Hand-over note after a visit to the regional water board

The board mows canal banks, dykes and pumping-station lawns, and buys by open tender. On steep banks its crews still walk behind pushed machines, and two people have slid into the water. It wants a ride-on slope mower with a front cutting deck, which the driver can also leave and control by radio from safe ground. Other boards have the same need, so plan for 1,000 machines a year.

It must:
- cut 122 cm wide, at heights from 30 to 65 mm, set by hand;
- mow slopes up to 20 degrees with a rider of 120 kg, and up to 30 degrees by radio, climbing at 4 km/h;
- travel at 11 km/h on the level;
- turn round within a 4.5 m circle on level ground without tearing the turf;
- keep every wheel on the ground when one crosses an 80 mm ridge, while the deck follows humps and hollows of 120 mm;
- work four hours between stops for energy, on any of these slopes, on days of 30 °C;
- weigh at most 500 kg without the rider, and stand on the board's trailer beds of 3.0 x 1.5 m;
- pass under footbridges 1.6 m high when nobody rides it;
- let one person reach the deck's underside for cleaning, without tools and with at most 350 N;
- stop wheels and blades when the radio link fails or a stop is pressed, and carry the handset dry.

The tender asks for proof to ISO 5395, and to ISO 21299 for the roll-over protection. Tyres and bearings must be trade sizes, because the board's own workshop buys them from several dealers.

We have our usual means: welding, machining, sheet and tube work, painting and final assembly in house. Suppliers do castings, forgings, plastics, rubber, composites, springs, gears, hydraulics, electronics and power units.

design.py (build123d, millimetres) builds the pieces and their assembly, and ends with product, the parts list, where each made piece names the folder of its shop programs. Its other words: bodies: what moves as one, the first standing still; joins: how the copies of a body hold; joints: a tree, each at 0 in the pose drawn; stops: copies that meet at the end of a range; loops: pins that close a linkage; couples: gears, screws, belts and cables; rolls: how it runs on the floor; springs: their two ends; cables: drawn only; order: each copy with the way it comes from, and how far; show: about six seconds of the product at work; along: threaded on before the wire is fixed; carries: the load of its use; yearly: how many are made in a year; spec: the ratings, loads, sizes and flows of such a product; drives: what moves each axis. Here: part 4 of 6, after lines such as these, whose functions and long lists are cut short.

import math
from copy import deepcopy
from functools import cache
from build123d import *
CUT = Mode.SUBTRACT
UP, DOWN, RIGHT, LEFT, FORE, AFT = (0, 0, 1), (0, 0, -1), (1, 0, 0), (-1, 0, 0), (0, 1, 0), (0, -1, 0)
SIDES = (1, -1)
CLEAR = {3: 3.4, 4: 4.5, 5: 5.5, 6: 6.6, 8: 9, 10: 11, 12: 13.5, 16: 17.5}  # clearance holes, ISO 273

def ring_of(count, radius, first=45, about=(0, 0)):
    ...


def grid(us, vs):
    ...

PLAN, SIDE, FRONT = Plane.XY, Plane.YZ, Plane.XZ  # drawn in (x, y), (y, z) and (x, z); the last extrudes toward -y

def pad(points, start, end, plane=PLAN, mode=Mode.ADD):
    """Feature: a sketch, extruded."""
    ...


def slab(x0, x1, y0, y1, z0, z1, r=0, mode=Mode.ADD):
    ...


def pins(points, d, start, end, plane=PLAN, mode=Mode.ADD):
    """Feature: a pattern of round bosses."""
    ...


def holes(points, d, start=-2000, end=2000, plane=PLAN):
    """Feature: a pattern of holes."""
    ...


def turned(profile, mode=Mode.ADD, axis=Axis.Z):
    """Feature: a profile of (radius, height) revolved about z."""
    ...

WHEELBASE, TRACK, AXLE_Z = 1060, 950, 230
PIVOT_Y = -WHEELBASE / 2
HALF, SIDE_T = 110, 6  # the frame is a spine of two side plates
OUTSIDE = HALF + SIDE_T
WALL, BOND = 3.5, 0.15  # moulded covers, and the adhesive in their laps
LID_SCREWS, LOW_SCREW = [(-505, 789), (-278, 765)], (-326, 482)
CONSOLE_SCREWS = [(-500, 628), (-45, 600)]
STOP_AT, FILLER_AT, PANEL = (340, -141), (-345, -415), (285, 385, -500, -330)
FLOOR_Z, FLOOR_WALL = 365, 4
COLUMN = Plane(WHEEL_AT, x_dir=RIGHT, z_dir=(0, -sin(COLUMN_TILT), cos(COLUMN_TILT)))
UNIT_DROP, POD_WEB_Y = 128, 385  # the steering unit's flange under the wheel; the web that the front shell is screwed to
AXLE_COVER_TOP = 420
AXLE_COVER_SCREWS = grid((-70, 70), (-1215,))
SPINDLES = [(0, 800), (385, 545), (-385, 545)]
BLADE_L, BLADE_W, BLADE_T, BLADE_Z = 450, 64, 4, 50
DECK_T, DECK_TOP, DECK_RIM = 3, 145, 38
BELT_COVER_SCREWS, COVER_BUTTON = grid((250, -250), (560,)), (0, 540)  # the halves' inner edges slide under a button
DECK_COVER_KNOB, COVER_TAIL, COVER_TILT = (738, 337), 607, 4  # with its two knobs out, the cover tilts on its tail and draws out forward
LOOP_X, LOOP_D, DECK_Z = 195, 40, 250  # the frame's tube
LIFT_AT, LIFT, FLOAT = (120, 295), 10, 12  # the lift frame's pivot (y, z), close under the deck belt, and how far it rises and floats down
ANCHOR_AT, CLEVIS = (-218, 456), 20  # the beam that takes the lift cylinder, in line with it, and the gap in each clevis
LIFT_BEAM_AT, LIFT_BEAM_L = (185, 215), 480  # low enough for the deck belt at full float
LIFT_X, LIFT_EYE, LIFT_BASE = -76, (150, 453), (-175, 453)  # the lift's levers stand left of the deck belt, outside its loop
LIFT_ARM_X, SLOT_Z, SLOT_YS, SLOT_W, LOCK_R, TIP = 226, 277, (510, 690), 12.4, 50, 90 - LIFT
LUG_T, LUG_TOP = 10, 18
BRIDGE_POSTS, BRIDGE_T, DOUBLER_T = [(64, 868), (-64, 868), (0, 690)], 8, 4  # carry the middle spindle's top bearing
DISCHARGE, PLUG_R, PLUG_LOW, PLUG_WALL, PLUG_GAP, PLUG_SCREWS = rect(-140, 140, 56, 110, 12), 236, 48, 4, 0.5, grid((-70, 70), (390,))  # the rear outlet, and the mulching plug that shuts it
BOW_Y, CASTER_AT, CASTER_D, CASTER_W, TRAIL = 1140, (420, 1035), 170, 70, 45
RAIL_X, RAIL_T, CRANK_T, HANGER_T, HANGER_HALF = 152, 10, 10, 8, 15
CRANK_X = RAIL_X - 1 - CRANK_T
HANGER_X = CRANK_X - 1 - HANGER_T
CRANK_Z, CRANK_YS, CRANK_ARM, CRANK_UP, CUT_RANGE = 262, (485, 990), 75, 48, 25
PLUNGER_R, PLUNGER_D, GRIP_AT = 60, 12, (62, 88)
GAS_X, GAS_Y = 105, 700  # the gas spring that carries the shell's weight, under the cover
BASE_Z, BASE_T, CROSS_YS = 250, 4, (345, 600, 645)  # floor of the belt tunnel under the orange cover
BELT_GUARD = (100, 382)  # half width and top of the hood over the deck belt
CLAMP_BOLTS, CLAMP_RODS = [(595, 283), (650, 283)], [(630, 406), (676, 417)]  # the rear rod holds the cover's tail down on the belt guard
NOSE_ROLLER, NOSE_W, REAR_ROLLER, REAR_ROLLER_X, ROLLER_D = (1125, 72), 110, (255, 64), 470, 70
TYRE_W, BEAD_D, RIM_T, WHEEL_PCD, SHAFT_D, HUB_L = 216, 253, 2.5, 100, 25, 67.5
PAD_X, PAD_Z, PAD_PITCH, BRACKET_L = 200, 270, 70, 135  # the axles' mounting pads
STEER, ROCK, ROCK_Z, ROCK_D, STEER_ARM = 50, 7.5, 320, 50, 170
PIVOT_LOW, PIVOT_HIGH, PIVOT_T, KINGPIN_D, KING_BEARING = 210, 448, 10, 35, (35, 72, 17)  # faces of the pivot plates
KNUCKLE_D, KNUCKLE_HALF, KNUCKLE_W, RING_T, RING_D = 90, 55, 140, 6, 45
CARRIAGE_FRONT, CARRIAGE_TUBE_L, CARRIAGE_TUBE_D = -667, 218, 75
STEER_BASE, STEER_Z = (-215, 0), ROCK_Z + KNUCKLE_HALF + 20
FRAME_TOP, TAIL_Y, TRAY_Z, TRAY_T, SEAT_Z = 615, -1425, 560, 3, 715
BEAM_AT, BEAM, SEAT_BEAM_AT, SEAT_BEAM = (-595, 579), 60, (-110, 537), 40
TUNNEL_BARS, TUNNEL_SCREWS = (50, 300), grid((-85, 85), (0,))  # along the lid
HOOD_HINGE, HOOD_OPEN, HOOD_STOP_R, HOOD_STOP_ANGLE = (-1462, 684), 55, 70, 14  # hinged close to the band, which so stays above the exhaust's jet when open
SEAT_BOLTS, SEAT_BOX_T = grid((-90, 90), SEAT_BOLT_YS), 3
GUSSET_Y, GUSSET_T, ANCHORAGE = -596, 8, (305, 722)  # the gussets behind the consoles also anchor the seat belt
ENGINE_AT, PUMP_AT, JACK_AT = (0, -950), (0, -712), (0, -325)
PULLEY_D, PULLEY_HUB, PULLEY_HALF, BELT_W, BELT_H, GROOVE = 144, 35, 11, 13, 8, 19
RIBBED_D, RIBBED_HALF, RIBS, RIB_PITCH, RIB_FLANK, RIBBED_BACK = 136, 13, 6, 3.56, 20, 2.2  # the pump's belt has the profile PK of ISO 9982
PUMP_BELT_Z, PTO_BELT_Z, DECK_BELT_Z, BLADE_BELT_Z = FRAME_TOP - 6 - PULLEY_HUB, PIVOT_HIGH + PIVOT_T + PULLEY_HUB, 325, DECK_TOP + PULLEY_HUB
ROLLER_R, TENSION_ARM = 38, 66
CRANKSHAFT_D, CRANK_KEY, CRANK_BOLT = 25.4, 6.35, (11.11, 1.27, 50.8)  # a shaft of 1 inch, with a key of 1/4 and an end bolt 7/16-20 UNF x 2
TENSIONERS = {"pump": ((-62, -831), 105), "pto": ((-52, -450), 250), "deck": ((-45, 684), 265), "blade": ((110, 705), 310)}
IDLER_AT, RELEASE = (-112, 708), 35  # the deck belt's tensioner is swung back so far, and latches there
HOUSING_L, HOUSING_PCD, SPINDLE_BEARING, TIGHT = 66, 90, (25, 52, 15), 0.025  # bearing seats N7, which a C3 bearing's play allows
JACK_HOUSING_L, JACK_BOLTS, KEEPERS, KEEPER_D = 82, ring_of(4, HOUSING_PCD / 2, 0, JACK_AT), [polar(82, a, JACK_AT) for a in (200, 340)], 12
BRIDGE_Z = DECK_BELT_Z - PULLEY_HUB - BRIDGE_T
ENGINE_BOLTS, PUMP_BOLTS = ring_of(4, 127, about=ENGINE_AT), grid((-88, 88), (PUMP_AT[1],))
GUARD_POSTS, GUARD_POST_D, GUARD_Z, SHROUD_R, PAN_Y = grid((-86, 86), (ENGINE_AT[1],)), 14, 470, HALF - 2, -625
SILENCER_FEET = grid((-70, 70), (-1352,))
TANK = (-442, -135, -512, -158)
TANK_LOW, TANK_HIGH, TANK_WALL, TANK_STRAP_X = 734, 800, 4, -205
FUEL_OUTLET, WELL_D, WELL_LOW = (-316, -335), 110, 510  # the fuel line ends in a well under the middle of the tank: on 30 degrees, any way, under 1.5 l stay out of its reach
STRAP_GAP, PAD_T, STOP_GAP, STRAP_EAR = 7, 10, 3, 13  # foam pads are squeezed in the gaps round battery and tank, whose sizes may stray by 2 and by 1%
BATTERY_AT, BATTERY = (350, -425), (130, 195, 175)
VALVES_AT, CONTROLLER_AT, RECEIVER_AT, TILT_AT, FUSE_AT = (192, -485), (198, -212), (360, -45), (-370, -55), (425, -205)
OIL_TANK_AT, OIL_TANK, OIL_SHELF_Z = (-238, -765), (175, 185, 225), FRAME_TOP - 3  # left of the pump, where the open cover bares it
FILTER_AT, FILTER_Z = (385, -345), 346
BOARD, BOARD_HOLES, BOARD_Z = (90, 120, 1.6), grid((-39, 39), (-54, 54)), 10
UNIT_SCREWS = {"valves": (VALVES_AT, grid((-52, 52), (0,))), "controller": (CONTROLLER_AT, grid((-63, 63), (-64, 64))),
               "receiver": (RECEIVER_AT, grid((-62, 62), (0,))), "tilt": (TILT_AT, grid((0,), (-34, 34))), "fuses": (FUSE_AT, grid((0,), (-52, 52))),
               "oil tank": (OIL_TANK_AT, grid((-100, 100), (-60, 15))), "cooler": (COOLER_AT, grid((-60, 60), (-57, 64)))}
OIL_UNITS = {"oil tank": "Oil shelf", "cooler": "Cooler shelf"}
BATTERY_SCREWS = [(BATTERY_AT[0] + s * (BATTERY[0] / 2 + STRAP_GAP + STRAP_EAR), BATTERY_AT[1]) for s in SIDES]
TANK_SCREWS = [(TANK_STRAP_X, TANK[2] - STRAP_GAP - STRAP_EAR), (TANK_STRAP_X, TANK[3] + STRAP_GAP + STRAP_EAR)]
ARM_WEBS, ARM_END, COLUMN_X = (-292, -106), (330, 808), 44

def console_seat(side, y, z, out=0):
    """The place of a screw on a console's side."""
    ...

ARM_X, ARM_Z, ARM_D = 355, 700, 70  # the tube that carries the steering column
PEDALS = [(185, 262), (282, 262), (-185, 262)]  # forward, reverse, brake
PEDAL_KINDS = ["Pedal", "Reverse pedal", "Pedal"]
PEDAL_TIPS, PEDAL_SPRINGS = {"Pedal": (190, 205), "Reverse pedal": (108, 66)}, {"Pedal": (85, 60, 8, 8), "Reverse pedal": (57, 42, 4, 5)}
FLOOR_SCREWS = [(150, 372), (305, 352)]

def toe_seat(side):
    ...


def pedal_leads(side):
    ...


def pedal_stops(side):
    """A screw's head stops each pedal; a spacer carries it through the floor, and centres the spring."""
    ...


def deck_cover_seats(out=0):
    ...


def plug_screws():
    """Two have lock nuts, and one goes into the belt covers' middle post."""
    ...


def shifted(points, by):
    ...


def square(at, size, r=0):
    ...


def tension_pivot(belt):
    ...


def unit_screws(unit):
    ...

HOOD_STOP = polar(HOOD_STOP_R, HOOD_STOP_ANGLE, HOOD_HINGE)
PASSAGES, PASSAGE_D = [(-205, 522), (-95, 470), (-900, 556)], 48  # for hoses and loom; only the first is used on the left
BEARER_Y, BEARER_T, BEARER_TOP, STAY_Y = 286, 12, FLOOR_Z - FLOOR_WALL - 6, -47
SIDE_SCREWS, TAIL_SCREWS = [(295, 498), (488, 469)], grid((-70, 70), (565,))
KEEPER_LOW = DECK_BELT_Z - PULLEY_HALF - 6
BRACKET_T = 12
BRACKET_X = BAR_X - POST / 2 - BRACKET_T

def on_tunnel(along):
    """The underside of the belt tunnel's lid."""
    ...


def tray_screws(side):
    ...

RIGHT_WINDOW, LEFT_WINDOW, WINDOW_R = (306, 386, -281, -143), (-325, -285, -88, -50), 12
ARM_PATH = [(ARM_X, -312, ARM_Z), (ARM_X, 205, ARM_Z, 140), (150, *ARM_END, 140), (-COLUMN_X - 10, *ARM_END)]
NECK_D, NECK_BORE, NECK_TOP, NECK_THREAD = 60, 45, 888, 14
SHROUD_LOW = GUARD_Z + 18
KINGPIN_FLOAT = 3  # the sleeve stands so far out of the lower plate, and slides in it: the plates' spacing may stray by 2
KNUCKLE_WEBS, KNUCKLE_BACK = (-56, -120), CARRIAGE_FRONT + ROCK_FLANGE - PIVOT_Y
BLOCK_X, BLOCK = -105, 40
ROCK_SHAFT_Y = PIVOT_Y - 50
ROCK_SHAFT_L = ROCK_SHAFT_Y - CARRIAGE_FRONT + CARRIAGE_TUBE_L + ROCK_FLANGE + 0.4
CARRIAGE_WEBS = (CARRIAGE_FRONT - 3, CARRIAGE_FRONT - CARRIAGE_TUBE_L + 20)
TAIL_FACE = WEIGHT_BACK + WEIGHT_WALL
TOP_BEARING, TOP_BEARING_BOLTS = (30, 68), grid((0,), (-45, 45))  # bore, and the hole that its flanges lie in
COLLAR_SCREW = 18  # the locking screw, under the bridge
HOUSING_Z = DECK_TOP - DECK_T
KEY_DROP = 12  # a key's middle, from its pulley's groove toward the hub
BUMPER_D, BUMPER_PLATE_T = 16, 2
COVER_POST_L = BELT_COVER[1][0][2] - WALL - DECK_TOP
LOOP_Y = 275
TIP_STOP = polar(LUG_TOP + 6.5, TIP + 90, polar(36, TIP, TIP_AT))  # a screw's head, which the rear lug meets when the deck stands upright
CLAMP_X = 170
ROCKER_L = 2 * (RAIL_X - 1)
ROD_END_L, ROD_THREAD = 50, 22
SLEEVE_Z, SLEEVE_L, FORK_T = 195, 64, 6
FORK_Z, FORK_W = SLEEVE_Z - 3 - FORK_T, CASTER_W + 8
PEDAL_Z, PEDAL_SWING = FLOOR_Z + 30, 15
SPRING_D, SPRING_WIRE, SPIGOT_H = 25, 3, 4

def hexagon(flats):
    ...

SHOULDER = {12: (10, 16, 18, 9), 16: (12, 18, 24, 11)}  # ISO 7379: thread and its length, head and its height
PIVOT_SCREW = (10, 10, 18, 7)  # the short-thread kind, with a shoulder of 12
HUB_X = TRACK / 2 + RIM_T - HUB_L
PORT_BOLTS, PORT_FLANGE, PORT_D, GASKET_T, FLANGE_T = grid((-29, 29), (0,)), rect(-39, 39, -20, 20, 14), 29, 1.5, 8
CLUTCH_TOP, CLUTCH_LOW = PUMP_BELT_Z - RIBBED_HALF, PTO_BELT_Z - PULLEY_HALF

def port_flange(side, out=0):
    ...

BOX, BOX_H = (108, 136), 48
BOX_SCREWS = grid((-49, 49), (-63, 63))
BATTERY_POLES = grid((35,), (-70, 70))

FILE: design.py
def make_battery():
    with BuildPart() as p:
        slab(-BATTERY[0] / 2, BATTERY[0] / 2, -BATTERY[1] / 2, BATTERY[1] / 2, 0, BATTERY[2], 6)
        chamfer(p.faces().sort_by(Axis.Z)[-1].edges(), 3)
        pins(BATTERY_POLES, 16, BATTERY[2], BATTERY[2] + 16)
    return p.part


def make_oil_filter():
    with BuildPart() as p:
        slab(-38, 38, -22, 22, -26, 0, 6)
        turned([(0, -26), (42, -26), (42, -120, 12), (0, -120)])
        holes(grid((-25, 25), (0,)), 8, -16, 0)
    return p.part


def make_grommet():
    """z = 0 is the plate's underside."""
    with BuildPart() as p:
        turned([(2, -2), (10, -2), (10, 0), (7.2, 0), (7.2, 6), (2, 6)])
    return p.part


def make_frame_grommet():
    """z = 0 is the plate's outer face; its waist is drawn at the free size."""
    r = PASSAGE_D / 2
    with BuildPart() as p:
        turned([(r - 2, 1), (r - 1, 2), (r + 4, 2), (r + 4, 0), (r + 0.3, 0), (r + 0.3, -SIDE_T), (r + 2, -SIDE_T), (r, -SIDE_T - 2), (r - 1, -SIDE_T - 2), (r - 2, -SIDE_T - 1)])
    return p.part


def edge_trim(window):
    """A U-section strip round a tray's window; its lips are drawn at the free size."""
    def grown(by, z0, z1, mode=Mode.ADD):
        slab(window[0] - by, window[1] + by, window[2] - by, window[3] + by, z0, z1, WINDOW_R + by, mode)
    low = TRAY_Z - TRAY_T
    with BuildPart() as p:
        grown(5, low - 1.5, low + 0.1)
        grown(0, low, TRAY_Z)
        grown(5, TRAY_Z - 0.1, TRAY_Z + 1.5)
        grown(-1.5, low - 2, TRAY_Z + 2, CUT)
    return p.part


def make_right_edge_trim():
    return edge_trim(RIGHT_WINDOW)


def make_left_edge_trim():
    return edge_trim(LEFT_WINDOW)


def make_tube_plug():
    """z = 0 is the tube's end; its ribs are drawn as they sit, folded back by the bore"""
    r = ARM_D / 2 - 3
    ribs = [corner for z in (-4, -9, -14) for corner in ((r - 2, z), (r + 0.04, z), (r + 0.04, z - 1), (r - 2, z - 3))]
    with BuildPart() as p:
        turned([(0, 4), (ARM_D / 2, 4, 3), (ARM_D / 2, 0), (r - 2, 0), *ribs, (r - 4, -17), (r - 4, 1), (0, 1)])
    return p.part


def make_pad(length):
    with BuildPart() as p:
        slab(-length / 2, length / 2, -14, 14, -PAD_T, 0)
    return p.part


def make_tank_bush():
    """z = 0 is the tank's face; its waist is drawn at the free size."""
    with BuildPart() as p:
        turned([(4, 3), (11, 3), (11, 0), (7.6, 0), (7.6, -TANK_WALL), (8.5, -TANK_WALL), (6, -TANK_WALL - 5), (4, -TANK_WALL - 5)])
    return p.part


def make_filler_neck():
    with BuildPart() as p:
        turned([(19, 0), (NECK_D / 2, 0), (NECK_D / 2, -NECK_THREAD), (NECK_BORE / 2, -NECK_THREAD), (NECK_BORE / 2, -NECK_THREAD - TANK_WALL), (19, -NECK_THREAD - TANK_WALL)])
    return p.part


def make_filler_cap():
    with BuildPart() as p:
        turned([(NECK_D / 2, -11), (42, -11), (42, 12, 6), (0, 16), (0, 0), (NECK_D / 2, 0)])
        holes(ring_of(12, 45), 10)
    return p.part


def make_stop_button():
    """z = 0 is the panel's face."""
    with BuildPart() as p:
        turned([(0, -45), (11, -45), (11, 0), (15, 0), (15, 10), (9, 12), (9, 22), (16, 26), (20, 46, 3), (20, 54, 5), (0, 56)])
    return p.part


def make_button_nut():
    with BuildPart() as p:
        pad(hexagon(27), 0, 6)
        holes([(0, 0)], 22)
    return p.part


PANEL_AT = ((PANEL[0] + PANEL[1]) / 2, (PANEL[2] + PANEL[3]) / 2)

def make_switch_panel():
    """Key, throttle, lift lever and mode switch; two barbs hold it in the console."""
    w, l = (PANEL[1] - PANEL[0]) / 2, (PANEL[3] - PANEL[2]) / 2
    with BuildPart() as p:
        slab(-w - 4, w + 4, -l - 5, l + 5, 0, 4, 10)
        slab(-w + 1, w - 1, -l + 6, l - 6, -35, 0, 8)
        for s in SIDES:
            pad([(s * (l - 2.5), 0), (s * (l - 0.5), 0), (s * (l - 0.5), -WALL - 0.1), (s * (l + 0.9), -WALL - 0.1), (s * (l - 1), -16), (s * (l - 2.5), -16)], -12, 12, SIDE)
        pins([(22, 20)], 26, 4, 14)
        slab(20, 24, 8, 32, 14, 38)
        pins([(-22, 40), (-22, -10)], 8, 4, 40)
        pins([(-22, 40), (-22, -10)], 20, 40, 58)
        slab(10, 34, 48, 72, 4, 12, 3)
        holes([CLUTCH_KNOB], 10, -12, 4)
    return p.part


CLUTCH_KNOB = (15, -58)


def make_clutch_knob():
    with BuildPart() as p:
        turned([(0, -12), (5.01, -12), (5.01, 4), (8, 4), (8, 24), (19, 30, 3), (19, 42, 4), (0, 44)])
    return p.part


def make_pedal_sensor():
    """Its shaft lies along x, through the origin."""
    low = FLOOR_Z - PEDAL_Z
    with BuildPart() as p:
        slab(-16, 16, -43, 43, low, low + 5, 5)
        pad([(-22, low), (22, low), (22, 22, 21), (-22, 22, 21)], -17.8, 17.8, SIDE)
        holes([(0, 0)], 12.2, plane=SIDE)
        holes(grid((0,), (-34, 34)), CLEAR[6])
    return p.part


def make_pedal_shaft():
    """z = 0 is the face that the pedal bears on."""
    with BuildPart() as p:
        turned([(0, -39), (6, -39), (6, -4), (12, -4), (12, 0), (0, 0)])
        pad(square((0, 0), 10), 0, 5.5)
        holes([(0, 0)], 6, -10, 6)
    return p.part


def make_pedal_pad():
    with BuildPart() as p:
        pad([(-26, -24, 8), (18, -34, 8), (30, 18, 8), (-2, 26, 8)], -28, 28, SIDE)
        slab(-2.95, 2.95, -8.95, 8.95, -40, 0, mode=CUT)
    return p.part


# ---------------------------------------------------------------- where each copy stands, in the order of assembly

places, bodies, joins, fasteners = {}, {"frame": []}, [], {}
order = []
benches = [order]


def flat(z, at=(0, 0), turn=0):
    return Pos(*at, z) * Rot(0, 0, turn)


def upright(x, at=(0, 0)):
    """For a plate drawn in (y, z), from x to the right."""
    return Pos(x, *at) * SIDE.location


def across(y, at=(0, 0)):
    """For a plate drawn in (x, z), from y to the rear."""
    return Pos(at[0], y, at[1]) * FRONT.location


def pointing(point, way, x_dir=None):
    return Plane(point, x_dir=x_dir, z_dir=way).location


def pair(x, thick, at=(0, 0)):
    """A plate on each side, from x outward."""
    return [upright(x, at), upright(-x - thick, at)]


def axis_of(place):
    return Plane(place).z_dir


def stand(piece, body, spots):
    """Enters copies of a piece on a body, and gives their names."""
    spots, known = spots if isinstance(spots, list) else [spots], places.setdefault(piece, [])
    names = [f"{piece}-{len(known) + k + 1}" for k in range(len(spots))]
    known += spots
    bodies.setdefault(body, []).extend(names)
    return names


def step(names, way=UP, travel=300, **more):
    move = {"in_place": way} if isinstance(way, str) else {"path": way} if isinstance(way, list) else {"from": [round(v, 5) for v in way], "travel": travel}
    benches[-1].append({"put": list(names), **move, **more})
    return names


def put(piece, body, spots, way=UP, travel=300, **more):
    return step(stand(piece, body, spots), way, travel, **more)


def put_sides(piece, body, spots, travel=300):
    """One copy from the right, one from the left."""
    return [put(piece, body, spot, way, travel)[0] for spot, way in zip(spots, (RIGHT, LEFT))]


def begin(group):
    benches[-1].append({"group": group, "steps": []})
    benches.append(benches[-1][-1]["steps"])


def end():
    benches.pop()


def fit(group, way=UP, travel=300):
    step(["@" + group], way, travel)


def join(kind, firsts, seconds):
    joins.extend([a, b, kind] for a in firsts for b in seconds)


def weld(firsts, seconds):
    join("weld", firsts, seconds)  # MAG fillet welds


# Every screw that has no lock nut, jam nut or patch goes in with thread locker.
def fasten(piece, bought, body, spots, travel, before=()):
    """Each goes in along its own axis; before: the moves that bring it there, from the axis outward."""
    fasteners[piece] = bought
    spots, ways = spots if isinstance(spots, list) else [spots], {}
    names = stand(piece, body, spots)
    for name, spot in zip(names, spots):
        ways.setdefault(tuple(round(v, 5) + 0.0 for v in axis_of(spot)), []).append(name)
    for way, some in ways.items():
        step(some, [[v * (travel + 10) for v in way], *before] if before else way, travel)
    return names


def bolts(d, length, body, spots, before=()):
    return fasten(f"Bolt M{d}x{length}", f"ISO4017 M{d}x{length}", body, spots, length + 2, before)


def button_screws(d, length, body, spots):
    return fasten(f"Button screw M{d}x{length}", f"ISO7380 M{d}x{length}", body, spots, length + 2)


def cover_screws(length, body, spots):
    return fasten(f"Cover screw M6x{length}", f"flanged button screw ISO 7380-2 M6 x {length}", body, spots, length + 2)


def cap_screws(d, length, body, spots, before=()):
    return fasten(f"Cap screw M{d}x{length}", f"ISO4762 M{d}x{length}", body, spots, length + 2, before)


def nuts(d, body, spots, before=()):
    return fasten(f"Nut M{d}", f"ISO7040 M{d}", body, spots, 2 * d, before)


def jam_nuts(d, body, spots, travel=12):
    return fasten(f"Jam nut M{d}", f"ISO4035 M{d}", body, spots, travel)


def weld_nuts(d, body, spots, sheet):
    """Behind each screw that goes into thin sheet."""
    weld(fasten(f"Weld nut M{d}", f"square weld nut DIN 928 M{d}", body, spots, 10), sheet)


def short_pivots(length, body, spots):
    return fasten(f"Pivot screw 12x{length}", f"short-thread shoulder screw 12 x {length}, M10 x 10, with locking patch", body, spots, length + PIVOT_SCREW[1] + 2)


def pivots(d, length, body, spots, before=()):
    return fasten(f"Shoulder screw {d}x{length}", f"shoulder screw ISO 7379 {d} x {length}, M{SHOULDER[d][0]}", body, spots, length + SHOULDER[d][1] + 2, before)


def down(points, z):
    """Places of screws that go in from above."""
    return [Pos(*at, z) for at in points]


def up(points, z):
    return [Pos(*at, z) * Rot(180, 0, 0) for at in points]


def sideways(x, points, sides=SIDES):
    """Places whose axes point outward, on both sides; with a negative x they point inward."""
    return [pointing((s * abs(x), *at), (s * math.copysign(1, x), 0, 0), FORE) for s in sides for at in points]


def bearing(name, seat, fixed, turning_body, spot, way):
    rings = step(stand(f"{name} outer ring", fixed, spot) + stand(f"{name} inner ring", turning_body, spot), way, 40)
    join("press", rings[:1], seat)


# Main frame: spine, pivot plates, beams, brackets and trays.
begin("main frame")
right_side = put("Frame side", "frame", upright(HALF))
spine = [put(piece, "frame", spot, LEFT)[0] for piece, spot in (
    ("Engine plate", flat(FRAME_TOP - 6)), ("Lower pivot plate", flat(PIVOT_LOW - PIVOT_T)), ("Upper pivot plate", flat(PIVOT_HIGH)),
    ("Tunnel bar", flat(GUARD_Z, (0, PAN_Y))), ("Anchor beam", upright(-HALF, ANCHOR_AT)))]
weld([put("Lift anchor", "frame", Pos(LIFT_X, 0, 0) * spot, LEFT)[0] for spot in pair(CLEVIS / 2, 10)], spine[-1:])
bearer = put("Floor bearer", "frame", across(BEARER_Y), DOWN)
sides = right_side + put("Frame side", "frame", upright(-OUTSIDE), LEFT, 400)
weld(spine + bearer, sides)
for d, at in ((10, HOOD_HINGE), (8, HOOD_STOP)):
    for s, side in zip(SIDES, sides):
        weld_nuts(d, "frame", sideways(-HALF, [at], [s]), [side])
cross_beam = put("Cross beam", "frame", upright(-BRACKET_X, BEAM_AT), LEFT, 900)
seat_beam = put("Seat beam", "frame", upright(-330, SEAT_BEAM_AT))
weld(cross_beam + seat_beam, sides)
brackets = put_sides("Post bracket", "frame", pair(BRACKET_X, BRACKET_T))
weld(brackets, cross_beam)


def cross_plate(y, thick, side):
    """For a plate drawn in (x, z) on the right, from y to the rear; on the left it is turned round."""
    return across(y) if side > 0 else Rot(0, 0, 180) * across(thick - y)


for s, bracket in zip(SIDES, brackets):
    weld(put("Post gusset", "frame", cross_plate(GUSSET_Y, GUSSET_T, s)), [bracket, *cross_beam])
for (unit, piece), side in zip(OIL_UNITS.items(), sides[::-1]):
    begin(piece.lower())
    shelf = put(piece, "frame", flat(OIL_SHELF_Z - 3))
    weld_nuts(6, "frame", up(unit_screws(unit), OIL_SHELF_Z - 3), shelf)
    end()
    fit(piece.lower())
    weld(shelf, [side, *cross_beam])
weld(put("Tail plate", "frame", across(TAIL_Y), AFT), sides)
weld(put("Tunnel bar", "frame", [on_tunnel(along).offset(-6).location for along in TUNNEL_BARS]), sides)
weld(put("Guard post", "frame", down(GUARD_POSTS, GUARD_Z + 2), DOWN) + put("Clutch shroud", "frame", flat(SHROUD_LOW, ENGINE_AT), DOWN), spine[:1])
for k, (s, way, hand) in enumerate(((1, RIGHT, "Right"), (-1, LEFT, "Left"))):
    bracket = put("Axle bracket", "frame", flat(PAD_Z, (s * OUTSIDE, 0), 90 - 90 * s), way)
    weld(put(f"{hand} lift lug", "frame", pair(OUTSIDE + BRACKET_L, 10)[k], way), bracket)
    plate = put(f"{hand} floor plate", "frame", Location(), way, 400)
    weld(bearer, plate)
    weld(bracket + plate + put("Mudguard stay", "frame", cross_plate(STAY_Y, 5, s), way, 400), sides[k:k + 1])
weld(put("Filter bracket", "frame", flat(FILTER_Z), RIGHT), sides[:1])
weld(put("Steering anchor", "frame", [flat(STEER_Z - CLEVIS / 2 - 10), flat(STEER_Z + CLEVIS / 2)], FORE, 120), [sides[1], "Left lift lug-1"])
trays = []
for hand, s in (("Right", 1), ("Left", -1)):
    begin(hand.lower() + " tray")
    trays += put(f"{hand} tray", "frame", Location())
    weld_nuts(6, "frame", up(tray_screws(s), TRAY_Z - TRAY_T) + [console_seat(s, y, z, -WALL - 0.08 - TRAY_T).location * Rot(180, 0, 0) for y, z in CONSOLE_SCREWS + LID_SCREWS], trays[-1:])
    weld(put("Console stay", "frame", console_seat(s, *LOW_SCREW, -WALL - 0.1).location * Rot(0, 0, 90 - 90 * s), DOWN), trays[-1:])
    end()
    fit(hand.lower() + " tray")
weld(trays, seat_beam + cross_beam)
weld(put("Apron", "frame", across(-90)), trays)
BATTERY_STOPS = [Pos(BATTERY_AT[0] - 25, BATTERY_AT[1] + s * (BATTERY[1] / 2 + STRAP_GAP), TRAY_Z) * Rot(0, 0, 90 + 90 * s) * FRONT.location for s in SIDES]
battery_stops = put("Battery stop", "frame", BATTERY_STOPS)
weld(battery_stops, trays[:1])
weld(put("Tank stop", "frame", [upright(x, (y, TRAY_Z)) for x, y in grid((TANK[0] - STOP_GAP - 3, TANK[1] + STOP_GAP), (TANK[2] + 70, TANK[3] - 110))]), trays[1:])
arm_webs = [put(f"{which} arm web", "frame", across(y))[0] for which, y in zip(("Rear", "Front"), ARM_WEBS)]
weld(arm_webs, trays[:1])
weld(arm_webs[:1], sides)
seat_box = put("Seat box", "frame", Location())
weld(seat_box, sides)
weld_nuts(8, "frame", up(SEAT_BOLTS, SEAT_Z - SEAT_BOX_T), seat_box)
arm = put("Column arm", "frame", Location(), FORE, 400)
column_plates = put("Column plate", "frame", upright(COLUMN_X), LEFT) + put("Column plate", "frame", upright(-COLUMN_X - 6), LEFT)
weld(arm, arm_webs + column_plates)
weld(put("Unit plate", "frame", COLUMN.offset(-UNIT_DROP).location, COLUMN.z_dir), column_plates)
end()
fit("main frame")
for s, side, used in zip(SIDES, sides, (PASSAGES, PASSAGES[:1])):
    join("press", put("Frame grommet", "frame", sideways(OUTSIDE, used, [s]), (s, 0, 0), 20), [side])
for hand, lined in zip(("Right", "Left"), trays):
    join("press", put(f"{hand} edge trim", "frame", Location(), UP, 15), [lined])
fasten("Wide washer M8", "wide washer ISO 7093 M8", "frame", sideways(OUTSIDE, SIDE_SCREWS), 10)
bolts(8, 12, "frame", sideways(OUTSIDE + 2, SIDE_SCREWS))
bolts(10, 25, "frame", [across(TAIL_Y - 4, at) for at in TAIL_SCREWS])
nuts(10, "frame", [pointing((x, TAIL_Y, z), FORE) for x, z in TAIL_SCREWS], [[0, 0, -200]])
join("press", put("Tube plug", "frame", sideways(-ARM_PATH[-1][0], [ARM_END], [-1]), LEFT, 30), arm)


def spindle_unit(name, body, turning_body, spot, shaft, housing="Spindle housing", spacer="Bearing spacer", length=HOUSING_L, spigot=DECK_T):
    """Housing, two bearings, their spacer and the shaft, built aside."""
    at, z = tuple(spot.position)[:2], spot.position.Z
    begin(name)
    seat = put(housing, body, spot)
    bearing("Spindle bearing", seat, body, turning_body, flat(z - length, at), DOWN)
    put(spacer, turning_body, flat(z - length + SPINDLE_BEARING[2], at))
    bearing("Spindle bearing", seat, body, turning_body, flat(z + spigot - SPINDLE_BEARING[2], at), UP)
    put(shaft, turning_body, flat(z, at), DOWN)
    end()
    fit(name, DOWN)


def keyed_pulley(body, at, z, way=1, piece="Pulley", d=SHAFT_D, travel=60, path=None):
    """A key and its pulley, which comes from above (1) or from below (-1)."""
    put("Key" if d == SHAFT_D else "Engine key", body, Pos(at[0] + d / 2, at[1], z - way * KEY_DROP), RIGHT, 12)
    return put(piece, body, flat(z, at) * Rot(90 - 90 * way, 0, 0), path or (0, 0, way), travel)[0]


def end_screw(body, at, z, way=1, half=PULLEY_HALF):
    spot = flat(z + way * half, at) * Rot(90 - 90 * way, 0, 0)
    put("Hub washer", body, spot, (0, 0, way), 10)
    bolts(10, 25, body, spot * Pos(0, 0, 5))


def tensioner(belt_name, body, z, way=1, length=30, before=()):
    roller, turn = TENSIONERS[belt_name]
    spot = flat(z - way * PULLEY_HUB, roller, turn) * Rot(90 - 90 * way, 0, 0)
    step(stand("Tensioner", body, spot) + stand("Tensioner roller", f"{belt_name} tensioner", spot), list(before) or (0, 0, way), 20)
    bolts(10, length, body, spot * Pos(TENSION_ARM, 0, 18), before)


def clevis_pin(body, spot, before=()):
    """Through both plates of a clevis and the eye between them; spot is the outer face on the side of the nut."""
    pivots(16, CLEVIS + 20, body, spot)
    fasten("Washer M12", "ISO7089 M12", body, spot * Rot(180, 0, 0), 22)
    fasten("Nut M12", "ISO7040 M12", body, spot * Rot(180, 0, 0) * Pos(0, 0, 2.5), 8 if before else 24, before)


def cylinder(name, base, eye, pin, side):
    """A barrel and its rod between two eyes."""
    way = Vector(eye) - Vector(base)
    step(stand(f"{name.capitalize()} barrel", f"{name} barrel", pointing(base, way, pin)) + stand(f"{name.capitalize()} rod", f"{name} rod", pointing(eye, way, pin)), side, 40)


# Jackshaft.
spindle_unit("jackshaft unit", "frame", "jackshaft", flat(PIVOT_HIGH, JACK_AT, 45), "Jackshaft", "Jackshaft housing", "Jackshaft spacer", JACK_HOUSING_L, PIVOT_T)
bolts(8, 20, "frame", down(JACK_BOLTS, PIVOT_HIGH + PIVOT_T))
jack_top = keyed_pulley("jackshaft", JACK_AT, PTO_BELT_Z, path=[[0, 0, 50], [0, -100, 0], [0, 0, 250]])
end_screw("jackshaft", JACK_AT, PTO_BELT_Z)
jack_low = keyed_pulley("jackshaft", JACK_AT, DECK_BELT_Z, -1)
end_screw("jackshaft", JACK_AT, DECK_BELT_Z, -1)
tensioner("pto", "frame", PTO_BELT_Z, before=[[0, 0, 60], [50, 50, 0], [0, 0, 300]])

# Pump, engine, silencer, clutch and their belts.
step(stand("Pump", "frame", flat(FRAME_TOP, PUMP_AT)) + stand("Pump shaft", "pump", flat(FRAME_TOP, PUMP_AT)))
bolts(10, 35, "frame", down(PUMP_BOLTS, FRAME_TOP + 14))
nuts(10, "frame", up(PUMP_BOLTS, FRAME_TOP - 6))
pump_pulley = keyed_pulley("pump", PUMP_AT, PUMP_BELT_Z, -1, "Pump pulley")
end_screw("pump", PUMP_AT, PUMP_BELT_Z, -1, RIBBED_HALF)
step(stand("Engine", "frame", flat(FRAME_TOP, ENGINE_AT)) + stand("Crankshaft", "crankshaft", flat(FRAME_TOP, ENGINE_AT)))
bolts(10, 25, "frame", up(ENGINE_BOLTS, FRAME_TOP - 6))
put("Exhaust gasket", "frame", [port_flange(s).location for s in SIDES], AFT, 120)
put("Silencer", "frame", Location(), [[0, -40, 0], [0, 0, 44], [0, -60, 0], [0, 0, 300]])
for s in SIDES:
    cap_screws(8, 25, "frame", [port_flange(s, GASKET_T + FLANGE_T).location * Pos(*at) for at in PORT_BOLTS], [[0, -70, 0], [s * 400, 0, 0]])
bolts(8, 20, "frame", down(SILENCER_FEET, FRAME_TOP + 4), [[0, 80, 0], [450, 0, 0]])
nuts(8, "frame", up(SILENCER_FEET, FRAME_TOP - 6))
engine_pulley = keyed_pulley("crankshaft", ENGINE_AT, PUMP_BELT_Z, -1, "Engine pulley", CRANKSHAFT_D, 110)
tensioner("pump", "frame", PUMP_BELT_Z, -1, 35)
nuts(10, "frame", down([tension_pivot("pump")], FRAME_TOP))
put("Pump belt", "frame", flat(PUMP_BELT_Z), "wound")
put("Engine key", "crankshaft", Pos(ENGINE_AT[0] + CRANKSHAFT_D / 2, ENGINE_AT[1], FRAME_TOP - 80), RIGHT, 12)
step(stand("Clutch rotor", "crankshaft", flat(PTO_BELT_Z, ENGINE_AT)) + stand("Clutch field", "frame", flat(PTO_BELT_Z, ENGINE_AT)), DOWN)
fasten("Clutch bolt", "hexagon bolt 7/16-20 UNF x 2, grade 8", "crankshaft", up([ENGINE_AT], CLUTCH_LOW), 55)
put("Tunnel belt", "frame", flat(PTO_BELT_Z), "wound")
put("Clutch guard", "frame", flat(GUARD_Z, ENGINE_AT), DOWN, 30)
put("Belt pan", "frame", flat(GUARD_Z - 2), DOWN, 30)
button_screws(8, 16, "frame", up(GUARD_POSTS, GUARD_Z - 2))
button_screws(6, 10, "frame", up(shifted(TUNNEL_SCREWS, (0, PAN_Y)), GUARD_Z - 2))

# Knuckle on its kingpin.
begin("knuckle")
knuckle = put("Knuckle tube", "knuckle", flat(PIVOT_LOW + RING_T, (0, PIVOT_Y)))
knuckle_plates = put("Knuckle plate", "knuckle", flat(ROCK_Z - KNUCKLE_HALF - 10, (0, PIVOT_Y)), DOWN)
knuckle_webs = put("Knuckle web", "knuckle", [across(PIVOT_Y + y, (0, ROCK_Z)) for y in KNUCKLE_WEBS])
weld(put("Rock shaft", "knuckle", across(ROCK_SHAFT_Y, (0, ROCK_Z)), AFT), knuckle_webs)
knuckle_plates += put("Steering arm", "knuckle", flat(ROCK_Z + KNUCKLE_HALF, (0, PIVOT_Y)))
weld(knuckle_plates, knuckle + knuckle_webs)
block = put("Steering block", "knuckle", flat(STEER_Z - CLEVIS / 2, (BLOCK_X, PIVOT_Y)))
weld(block, knuckle_plates[1:] + put("Steering cheek", "knuckle", flat(STEER_Z + CLEVIS / 2, (0, PIVOT_Y))))
bearing("Kingpin bearing", knuckle, "knuckle", "frame", flat(PIVOT_LOW + RING_T, (0, PIVOT_Y)), DOWN)
put("Kingpin spacer", "frame", flat(PIVOT_LOW + RING_T + KING_BEARING[2], (0, PIVOT_Y)))
bearing("Kingpin bearing", knuckle, "knuckle", "frame", flat(PIVOT_HIGH - RING_T - KING_BEARING[2], (0, PIVOT_Y)), UP)
end()
fit("knuckle", AFT)
put("Kingpin ring", "frame", flat(PIVOT_HIGH - RING_T, (0, PIVOT_Y)), AFT, 120)
put("Kingpin", "frame", flat(PIVOT_HIGH + PIVOT_T, (0, PIVOT_Y)), UP, 280)
SLEEVE_LOW = PIVOT_LOW - PIVOT_T - KINGPIN_FLOAT
put("Kingpin sleeve", "frame", flat(SLEEVE_LOW, (0, PIVOT_Y)), DOWN)
put("End washer", "frame", up([(0, PIVOT_Y)], SLEEVE_LOW), DOWN)
bolts(12, 30, "frame", up([(0, PIVOT_Y)], SLEEVE_LOW - 5))

# Rear carriage on the rocking shaft.
begin("carriage")
carriage_tube = put("Carriage tube", "carriage", across(CARRIAGE_FRONT, (0, ROCK_Z)))
webs = [put("Carriage web", "carriage", across(y, (0, ROCK_Z)), way)[0] for y, way in zip(CARRIAGE_WEBS, (FORE, AFT))]
carriage_sides = put_sides("Carriage side", "carriage", pair(HALF, SIDE_T))
weld(webs, carriage_tube + carriage_sides)
bridge = put("Cover bridge", "carriage", Location())
weld(put("Carriage tail", "carriage", across(TAIL_FACE + 10), AFT) + bridge, carriage_sides)
weld_nuts(6, "carriage", up(AXLE_COVER_SCREWS, AXLE_COVER_TOP - WALL - 4), bridge)
for k, s in enumerate(SIDES):
    weld(put("Axle bracket", "carriage", flat(PAD_Z, (s * OUTSIDE, -WHEELBASE), 90 - 90 * s), (s, 0, 0)), carriage_sides[k:k + 1])
for y, way in ((CARRIAGE_FRONT, FORE), (CARRIAGE_FRONT - CARRIAGE_TUBE_L, AFT)):
    join("press", put("Rock bush", "carriage", pointing((0, y, ROCK_Z), way), way, 60), carriage_tube)
end()
fit("carriage", AFT)
put("Thrust washer", "knuckle", across(ROCK_SHAFT_Y - ROCK_SHAFT_L, (0, ROCK_Z)), AFT, 30)
bolts(12, 30, "knuckle", across(ROCK_SHAFT_Y - ROCK_SHAFT_L - 8, (0, ROCK_Z)))

# Lift cylinder and axles.
LIFT_ENDS = [(LIFT_X, *LIFT_BASE), (LIFT_X, *LIFT_EYE)]
STEER_ENDS = [(*STEER_BASE, STEER_Z), (-STEER_ARM, PIVOT_Y, STEER_Z)]
cylinder("lift", *LIFT_ENDS, RIGHT, [[0, 0, 5], [0, 60, 0], [0, 0, -300]])
clevis_pin("frame", pointing((LIFT_X + CLEVIS / 2 + 10, *LIFT_BASE), LEFT, FORE))
WHEELS = {f"{end_name} {hand} wheel": (s, y) for end_name, y in (("front", 0), ("rear", -WHEELBASE)) for hand, s in (("right", 1), ("left", -1))}


def on_wheel(wheel, x):
    s, y = WHEELS[wheel]
    return pointing((s * x, y, AXLE_Z), (s, 0, 0), UP)


for body, y in (("frame", 0), ("carriage", -WHEELBASE)):
    shafts = [stand("Axle shaft", wheel, on_wheel(wheel, HUB_X))[0] for wheel in WHEELS if WHEELS[wheel][1] == y]
    step(stand("Axle", body, Pos(0, y, AXLE_Z)) + shafts, DOWN)
    for s in SIDES:
        bolts(12, 25, body, down(grid((s * PAD_X,), (y - PAD_PITCH / 2, y + PAD_PITCH / 2)), PAD_Z + 6), [[s * 300, 0, 0]] if y else ())

# Lift frame.
CASTERS = {"right": 1, "left": -1}
begin("lift frame")
lift_beam = put("Lift beam", "lift frame", upright(-LIFT_BEAM_L / 2, LIFT_BEAM_AT))
levers = put_sides("Lift lever", "lift frame", [Pos(LIFT_X, 0, 0) * spot for spot in pair(CLEVIS / 2, 10)])
lift_arms = put_sides("Lift arm", "lift frame", pair(LIFT_ARM_X, 10))
weld(levers + lift_arms + put_sides("Lift ear", "lift frame", pair(LIFT_BEAM_L / 2, 10)), lift_beam)
cap_screws(8, 10, "lift frame", sideways(-LIFT_ARM_X, [TIP_STOP]))
end()
fit("lift frame", DOWN)
pivots(16, 12, "lift frame", sideways(LIFT_BEAM_L / 2 + 10, [LIFT_AT]))
jam_nuts(12, "lift frame", sideways(-LIFT_BEAM_L / 2, [LIFT_AT]))
clevis_pin("lift frame", pointing((LIFT_X + CLEVIS / 2 + 10, *LIFT_EYE), LEFT, FORE))

# Deck frame.
begin("deck")
deck_beam = put("Deck beam", "deck frame", across(LOOP_Y))
loop = put("Deck loop", "deck frame", flat(DECK_Z), FORE)
rails = put("Rail", "deck frame", pair(RAIL_X, RAIL_T))
weld(loop + rails, deck_beam)
rear_lugs, front_lugs = (put_sides(f"{which} deck lug", "deck frame", pair(LOOP_X + LOOP_D / 2, LUG_T)) for which in ("Rear", "Front"))
weld(loop, rails + rear_lugs + front_lugs)
flats = put("Cross flat", "deck frame", [flat(BASE_Z - BASE_T - 6, (0, y)) for y in CROSS_YS])
weld(flats, rails)
weld(put("Belt guard", "deck frame", Location()), flats[:2])
base = put("Cover base", "deck frame", Location())
weld(base, flats[1:])
weld_nuts(6, "deck frame", [seat.location * Rot(180, 0, 0) for seat in deck_cover_seats(-WALL - 0.25 - BASE_T)], base)
weld(put("Spring lug", "deck frame", upright(GAS_X + 5)), base)
caster_sleeves = {}
for hand, s in CASTERS.items():
    at = (s * CASTER_AT[0], CASTER_AT[1])
    plate = put("Caster plate", "deck frame", flat(DECK_Z - LOOP_D / 2 - 4, at) * Rot(0, 90 - 90 * s, 0) * Pos(0, 0, -4), DOWN)
    caster_sleeves[hand] = put("Caster sleeve", "deck frame", flat(SLEEVE_Z, at))
    weld(plate, loop + caster_sleeves[hand])

# Casters.
for hand, s in CASTERS.items():
    at, swivel = (s * CASTER_AT[0], CASTER_AT[1]), f"{hand} caster"
    join("press", put("Caster bush", "deck frame", down([at], SLEEVE_Z + SLEEVE_L), UP, 40) + put("Caster bush", "deck frame", up([at], SLEEVE_Z), DOWN, 40), caster_sleeves[hand])
    begin(swivel)
    weld(put("Caster crown", swivel, flat(FORK_Z, at)), put("Caster stem", swivel, flat(FORK_Z, at)) + put_sides("Caster cheek", swivel, [flat(FORK_Z, at) * spot for spot in pair(FORK_W / 2, FORK_T)]))
    axle = (at[1] - TRAIL, CASTER_D / 2)
    step(stand("Caster wheel sleeve", swivel, upright(at[0], axle)) + stand("Caster wheel", f"{swivel} wheel", upright(at[0], axle)), DOWN)
    bolts(12, 110, swivel, pointing((at[0] + s * (FORK_W / 2 + FORK_T), *axle), (s, 0, 0)))
    nuts(12, swivel, pointing((at[0] - s * (FORK_W / 2 + FORK_T), *axle), (-s, 0, 0)))
    end()
    fit(swivel, DOWN)
    put("Hub washer", swivel, down([at], SLEEVE_Z + SLEEVE_L + 3.3))
    bolts(10, 25, swivel, down([at], SLEEVE_Z + SLEEVE_L + 8.3))

# Cranks of the cutting height, and their tie rods.
ROD_X = CRANK_X + CRANK_T + 8
REAR_PIVOT, FRONT_PIVOT = ((y, CRANK_Z) for y in CRANK_YS)
begin("rocker")
rocker = put("Rocker shaft", "rocker", upright(-ROCKER_L / 2, FRONT_PIVOT))
weld([put(piece, "rocker", upright(x, FRONT_PIVOT), way)[0] for piece, x, way in (("Spring lever", GAS_X + 5, RIGHT), ("Front crank", CRANK_X, RIGHT), ("Height lever", -CRANK_X - CRANK_T, LEFT))], rocker)
end()
fit("rocker")
short_pivots(12, "rocker", sideways(ROCKER_L / 2, [FRONT_PIVOT]))
put("Grip", "rocker", sideways(CRANK_X + CRANK_T, shifted([GRIP_AT], FRONT_PIVOT), [-1]), LEFT, 40)
PLUNGER_AT = sideways(RAIL_X + RAIL_T, shifted([(PLUNGER_R, 0)], FRONT_PIVOT), [-1])[0]
step(stand("Plunger body", "deck frame", PLUNGER_AT) + stand("Plunger pin", "plunger", PLUNGER_AT), LEFT, 30)
for k, (hand, s) in enumerate(CASTERS.items()):
    put("Rear crank", f"{hand} crank", pair(CRANK_X, CRANK_T, REAR_PIVOT)[k])
    short_pivots(12, "deck frame", sideways(-RAIL_X, [REAR_PIVOT], [s]))
    x, z, rod = s * ROD_X, CRANK_Z + CRANK_UP, f"{hand} tie rod"
    begin(rod)
    put("Tie rod", rod, pointing((x, CRANK_YS[0] + ROD_END_L - 18, z), FORE))
    for y, inward, outward in ((CRANK_YS[0], FORE, AFT), (CRANK_YS[1], AFT, FORE)):
        eye = pointing((x, y, z), inward, RIGHT)
        jam_nuts(12, rod, eye * Pos(0, 0, ROD_END_L + 6) * Rot(180, 0, 30), 30)
        put("Rod end", rod, eye, outward, 40)
    end()
    fit(rod)
    for body, y in ((f"{hand} crank", CRANK_YS[0]), ("rocker", CRANK_YS[1])):
        short_pivots(16, body, sideways(CRANK_X + CRANK_T, [(y, z)], [s]))

# Shell with its spindles, belt and blades.
begin("shell")
shell = put("Deck shell", "shell", Location())
doubler = put("Doubler", "shell", flat(DECK_TOP))
weld(doubler, shell)
hangers = put("Hanger", "shell", pair(HANGER_X, HANGER_T) + pair(HANGER_X, HANGER_T, (CRANK_YS[1] - CRANK_YS[0], 0)))
weld(hangers, shell)
weld(hangers[2:], doubler)
weld(put("Nose lug", "shell", pair(NOSE_W / 2, 6)) + put("Roller lug", "shell", pair(REAR_ROLLER_X - 8, 8)), shell)
for s in SIDES:
    bumper = put("Bumper", "shell", flat(DECK_RIM + DECK_T + BUMPER_D / 2) * Rot(0, 90 - 90 * s, 0))
    weld(bumper + put("Bumper plate", "shell", flat(DECK_RIM + DECK_T - BUMPER_PLATE_T / 2) * Rot(0, 90 - 90 * s, 0) * Pos(0, 0, -BUMPER_PLATE_T / 2), DOWN), shell)
BLADES = dict(zip(("middle blade", "right blade", "left blade"), SPINDLES))
blade_pulleys = {}
for blade, at in BLADES.items():
    doubled = 0 if at[0] else DOUBLER_T
    spindle_unit(blade + " unit", "shell", blade, flat(HOUSING_Z, at), "Outer spindle" if at[0] else "Middle spindle")
    bolts(8, 16 + doubled, "shell", down(ring_of(4, HOUSING_PCD / 2, about=at), DECK_TOP + doubled))
    blade_pulleys[blade] = keyed_pulley(blade, at, BLADE_BELT_Z, travel=60 if at[0] else 200)
    if at[0]:
        end_screw(blade, at, BLADE_BELT_Z)
tensioner("blade", "shell", BLADE_BELT_Z, length=35)
step(stand("Idler stud", "shell", flat(DECK_TOP, IDLER_AT)) + stand("Idler roller", "blade idler", flat(DECK_TOP, IDLER_AT)))
bolts(10, 65, "shell", down([IDLER_AT], DECK_TOP + 46))
nuts(10, "shell", up([tension_pivot("blade"), IDLER_AT], HOUSING_Z))
put("Blade belt", "shell", flat(BLADE_BELT_Z), "wound")
put("Pulley spacer", "middle blade", flat(BLADE_BELT_Z + PULLEY_HALF, SPINDLES[0]))
put("Cover post", "shell", down([*BELT_COVER_SCREWS, COVER_BUTTON], DECK_TOP))
bolts(6, 12, "shell", up(BELT_COVER_SCREWS, HOUSING_Z))
put("Mulching plug", "shell", Location(), DOWN)
cover_screws(16, "shell", up(plug_screws(), HOUSING_Z - PLUG_WALL))
nuts(6, "shell", down(PLUG_SCREWS, DECK_TOP))
put("Cover button", "shell", flat(DECK_TOP + COVER_POST_L, COVER_BUTTON))
cover_screws(16, "shell", flat(DECK_TOP + COVER_POST_L + WALL + 3.5, COVER_BUTTON))
put("Bridge post", "shell", down(BRIDGE_POSTS, DECK_TOP + DOUBLER_T))
bolts(10, 25, "shell", up(BRIDGE_POSTS, HOUSING_Z))
for (blade, at), turn in zip(BLADES.items(), (0, 60, 120)):
    put("Blade", blade, flat(BLADE_Z, at, turn), DOWN)
    put("End washer", blade, up([at], BLADE_Z), DOWN)
    bolts(12, 30, blade, up([at], BLADE_Z - 5))
step(stand("Nose roller sleeve", "shell", upright(0, NOSE_ROLLER)) + stand("Nose roller", "nose roller", upright(0, NOSE_ROLLER)), FORE)
bolts(12, 140, "shell", sideways(NOSE_W / 2 + 6, [NOSE_ROLLER], [1]))
nuts(12, "shell", sideways(NOSE_W / 2 + 6, [NOSE_ROLLER], [-1]))
for hand, s in CASTERS.items():
    spot = upright(s * (REAR_ROLLER_X + 16), REAR_ROLLER)
    step(stand("Rear roller sleeve", "shell", spot) + stand("Rear roller", f"{hand} roller", spot), (s, 0, 0))
    bolts(12, 60, "shell", sideways(REAR_ROLLER_X + 32, [REAR_ROLLER], [s]))
    nuts(12, "shell", sideways(8 - REAR_ROLLER_X, [REAR_ROLLER], [s]))
end()
fit("shell", DOWN)
for hand, s in CASTERS.items():
    for body, y in ((f"{hand} crank", CRANK_YS[0]), ("rocker", CRANK_YS[1])):
        short_pivots(10, body, sideways(-CRANK_X, [(y - CRANK_ARM, CRANK_Z)], [s]))
GAS_ENDS = [(GAS_X, y, CRANK_Z + CRANK_UP) for y in (GAS_Y, CRANK_YS[1])]
cylinder("gas spring", *GAS_ENDS, RIGHT, LEFT)
for body, at in zip(("deck frame", "rocker"), GAS_ENDS):
    short_pivots(10, body, sideways(-GAS_X - 5, [at[1:]], [1]))
begin("bridge")
put("Bridge", "shell", flat(BRIDGE_Z))
step(stand("Top bearing flange", "shell", flat(BRIDGE_Z, SPINDLES[0])) + stand("Top bearing ring", "middle blade", flat(BRIDGE_Z, SPINDLES[0])), DOWN, 40)
bolts(10, 16, "shell", up(shifted(TOP_BEARING_BOLTS, SPINDLES[0]), BRIDGE_Z - 4))
end()
fit("bridge", [[0, 0, 82], [0, 30, 0], [0, 0, 250]])
bolts(10, 25, "shell", down(BRIDGE_POSTS, BRIDGE_Z + BRIDGE_T))
fasten("Set screw M6x8", "ISO4026 M6x8", "middle blade", pointing((0, SPINDLES[0][1] + (TOP_BEARING[0] - 0.02) / 2 + 8, BRIDGE_Z - COLLAR_SCREW), FORE), 90, [[0, 0, 300]])
deck_pulley = keyed_pulley("middle blade", SPINDLES[0], DECK_BELT_Z)
end_screw("middle blade", SPINDLES[0], DECK_BELT_Z)
RELEASE_AT = flat(DECK_BELT_Z - PULLEY_HUB, *TENSIONERS["deck"])
release = step(stand("Release base", "shell", RELEASE_AT) + stand("Release arm", "belt release", RELEASE_AT) + stand("Release roller", "deck tensioner", RELEASE_AT), [[0, 0, 60], [0, 30, 0], [0, 0, 200]])
bolts(10, 25, "shell", RELEASE_AT * Pos(TENSION_ARM, 0, 18))
for hand, s in CASTERS.items():
    put(f"{hand.capitalize()} belt cover", "shell", Location(), [[s * 25, 0, 0], [0, 0, 6], [s * 650, 0, 0]])
cover_screws(12, "shell", down(BELT_COVER_SCREWS, DECK_TOP + COVER_POST_L + WALL))
begin("clamp")

clamp_rods = put("Clamp rod", "deck frame", [upright(-CLAMP_X - 6, at) for at in CLAMP_RODS])
weld(put_sides("Clamp plate", "deck frame", pair(CLAMP_X, 4)), clamp_rods)
end()
put("Clamp spacer", "deck frame", sideways(RAIL_X + RAIL_T, CLAMP_BOLTS, [1]), RIGHT, 40)
put("Clamp spacer", "deck frame", sideways(RAIL_X + RAIL_T, CLAMP_BOLTS, [-1]), LEFT, 40)
fit("clamp")
bolts(8, 20, "deck frame", sideways(CLAMP_X + 4, CLAMP_BOLTS))
end()
fit("deck", FORE, 700)
short_pivots(12, "deck frame", sideways(LOOP_X + LOOP_D / 2 + LUG_T, [(SLOT_YS[0], SLOT_Z)]))
for hand, s in CASTERS.items():
    put("Deck pin", f"{hand} deck pin", sideways(LIFT_ARM_X + 10, [(SLOT_YS[1], SLOT_Z)], [s]), (s, 0, 0), 50)
# Nothing stands in its loop: both runs are fed through the guard together, and laid round the two pulleys' free ends.
put("Deck belt", "lift frame", flat(DECK_BELT_Z), "wound")
put("Belt keeper", "frame", down(KEEPERS, KEEPER_LOW), DOWN)
cap_screws(8, 150, "frame", up(KEEPERS, KEEPER_LOW))
put("Deck cover", "deck frame", Location(), [[0, 20, 0], [0, 65, 6], [0, 0, 200]], turn={"at": [0, COVER_TAIL, BELT_GUARD[1]], "axis": list(RIGHT), "angle": COVER_TILT})
fasten("Cover knob", "star knob 25, stud M6 x 16 with nylon patch", "deck frame", [seat.location for seat in deck_cover_seats()], 18)
put("Tunnel", "frame", Location(), UP, 30)
button_screws(6, 10, "frame", [on_tunnel(along).location * spot for along in TUNNEL_BARS for spot in down(TUNNEL_SCREWS, 3)])
cylinder("steering", *STEER_ENDS, UP, [[0, -100, 0], [-160, 0, 0]])
for body, at, before in zip(("frame", "knuckle"), STEER_ENDS, ([[0, -140, 0], [-160, 0, 0]], ())):
    clevis_pin(body, flat(STEER_Z - CLEVIS / 2 - 10, at[:2]), before)

# Seat belt.
for piece, s in (("Belt buckle", 1), ("Belt retractor", -1)):
    at = (s * ANCHORAGE[0], ANCHORAGE[1])
    put(piece, "frame", Pos(at[0], GUSSET_Y - GUSSET_T, at[1]))
    bolts(12, 30, "frame", pointing((at[0], GUSSET_Y, at[1]), FORE))
    nuts(12, "frame", across(GUSSET_Y - GUSSET_T - 4, at))


def strap(piece, spot, span, high, top_pads):
    """A strap, with pads under its top and inside both legs."""
    begin(piece.lower())
    band = put(piece, "frame", spot)
    seats = [Pos(x, 0, high + STRAP_GAP) for x in top_pads] + [Pos(s * (span / 2 + STRAP_GAP), 0, high - 70) * Rot(0, s * 90, 0) for s in SIDES]
    for seat in seats:
        join("glue", put("Strap pad", "frame", spot * seat, -axis_of(spot * seat), 20), band)
    end()
    fit(piece.lower())


# Units on the trays.
for piece, unit in (("Valve block", "valves"), ("Oil tank", "oil tank"), ("Oil cooler", "cooler"), ("Controller box", "controller"), ("Receiver", "receiver"), ("Tilt sensor", "tilt"), ("Fuse box", "fuses")):
    z = OIL_SHELF_Z if unit in OIL_UNITS else TRAY_Z
    put(piece, "frame", flat(z, UNIT_SCREWS[unit][0]), FORE if unit == "receiver" else UP, 100)
    bolts(6, 12, "frame", down(unit_screws(unit), z + 4))
BOX_AT = flat(TRAY_Z, CONTROLLER_AT)
begin("controller")
board, socket = put("Controller board", "frame", BOX_AT * Pos(0, 0, BOARD_Z)), put("Controller socket", "frame", BOX_AT)
join("solder", socket, board)
end()
fit("controller", UP, 100)
cap_screws(3, 8, "frame", down(shifted(BOARD_HOLES, CONTROLLER_AT), TRAY_Z + BOARD_Z + BOARD[2]))
put("Controller lid", "frame", flat(TRAY_Z + BOX_H, CONTROLLER_AT))
cap_screws(4, 12, "frame", down(shifted(BOX_SCREWS, CONTROLLER_AT), TRAY_Z + BOX_H + 3))
join("snap", put("Controller plug", "frame", BOX_AT, RIGHT, 20), socket)
for spot, stop in zip(BATTERY_STOPS, battery_stops):
    join("glue", put("Stop pad", "frame", spot * Pos(0, 20, 0), -axis_of(spot), 20), [stop])
put("Battery", "frame", flat(TRAY_Z, BATTERY_AT))
strap("Battery strap", flat(TRAY_Z, BATTERY_AT), BATTERY[0], BATTERY[2], [0])
begin("tank")
tank = put("Fuel tank", "frame", Location())
weld(tank, put("Filler neck", "frame", flat(NECK_TOP, FILLER_AT)))  # spin welded
join("press", put("Tank bush", "frame", flat(TANK_HIGH, FUEL_OUTLET), UP, 20), tank)
end()
fit("tank", UP, 400)
strap("Tank strap", flat(TRAY_Z, (TANK_STRAP_X, (TANK[2] + TANK[3]) / 2), 90), TANK[3] - TANK[2], TANK_LOW - TRAY_Z, [-105, 105])
bolts(6, 12, "frame", down(BATTERY_SCREWS + TANK_SCREWS, TRAY_Z + 2))
put("Oil filter", "frame", flat(FILTER_Z, FILTER_AT), DOWN)
bolts(8, 20, "frame", down(shifted(grid((-25, 25), (0,)), FILTER_AT), FILTER_Z + 6))

# Floor and pedals.
for hand, s in (("Right", 1), ("Left", -1)):
    join("press", put("Grommet", "frame", down(pedal_leads(s), FLOOR_Z - FLOOR_WALL - 6), DOWN, 20), [f"{hand} floor plate-1"])
    put(f"{hand} floor", "frame", Location(), [[0, 0, 3], [s * 400, 0, 0]])
    put("Floor spacer", "frame", down(pedal_stops(s), FLOOR_Z - FLOOR_WALL), UP, 230)
    cover_screws(10, "frame", down([(s * x, y) for x, y in FLOOR_SCREWS], FLOOR_Z) + [toe_seat(s).location])
PEDAL_NAMES = dict(zip(("forward pedal", "reverse pedal", "brake pedal"), PEDALS))
pedal_stops_at, pedal_springs = [], []
for (pedal, (x, y)), kind in zip(PEDAL_NAMES.items(), PEDAL_KINDS):
    s, (ahead, high), (reach, fitted, *_) = math.copysign(1, x), PEDAL_TIPS[kind], PEDAL_SPRINGS[kind]
    spot = sideways(abs(x), [(y, PEDAL_Z)], [s])[0]
    begin(pedal + " unit")
    step(stand("Pedal sensor", "frame", Pos(x - s * 22, y, PEDAL_Z)) + stand("Pedal shaft", pedal, spot))
    lever = put(kind, pedal, upright(min(x, x + s * 6), (y, PEDAL_Z)), (s, 0, 0))
    fasten("Washer M6", "ISO7089 M6", pedal, spot * Pos(0, 0, 6), 10)
    bolts(6, 16, pedal, spot * Pos(0, 0, 7.6))
    join("press", put("Pedal pad", pedal, Pos(x + s * 3, y + ahead, PEDAL_Z + high)), lever)
    end()
    seat = (x + s * 3, y + reach)
    stop = cap_screws(6, 16, "frame", down([seat], FLOOR_Z + SPIGOT_H), [[0, 0, 220]])
    spring = put(f"{kind} spring", "frame", flat(FLOOR_Z, seat), UP, 230)
    pedal_stops_at += [{"joint": pedal, "at": at, "between": [*lever, on]} for at, on in ((0, "Right floor-1" if s > 0 else "Left floor-1"), (PEDAL_SWING, *stop))]
    pedal_springs.append({"copy": spring[0], "from": ["frame", [*seat, FLOOR_Z]], "to": [pedal, [*seat, FLOOR_Z + fitted]]})
    fit(pedal + " unit", UP, 210)
    cap_screws(6, 16, "frame", down([(x - s * 22, y + dy) for dy in (-34, 34)], FLOOR_Z + 5), [[0, 0, 220]])
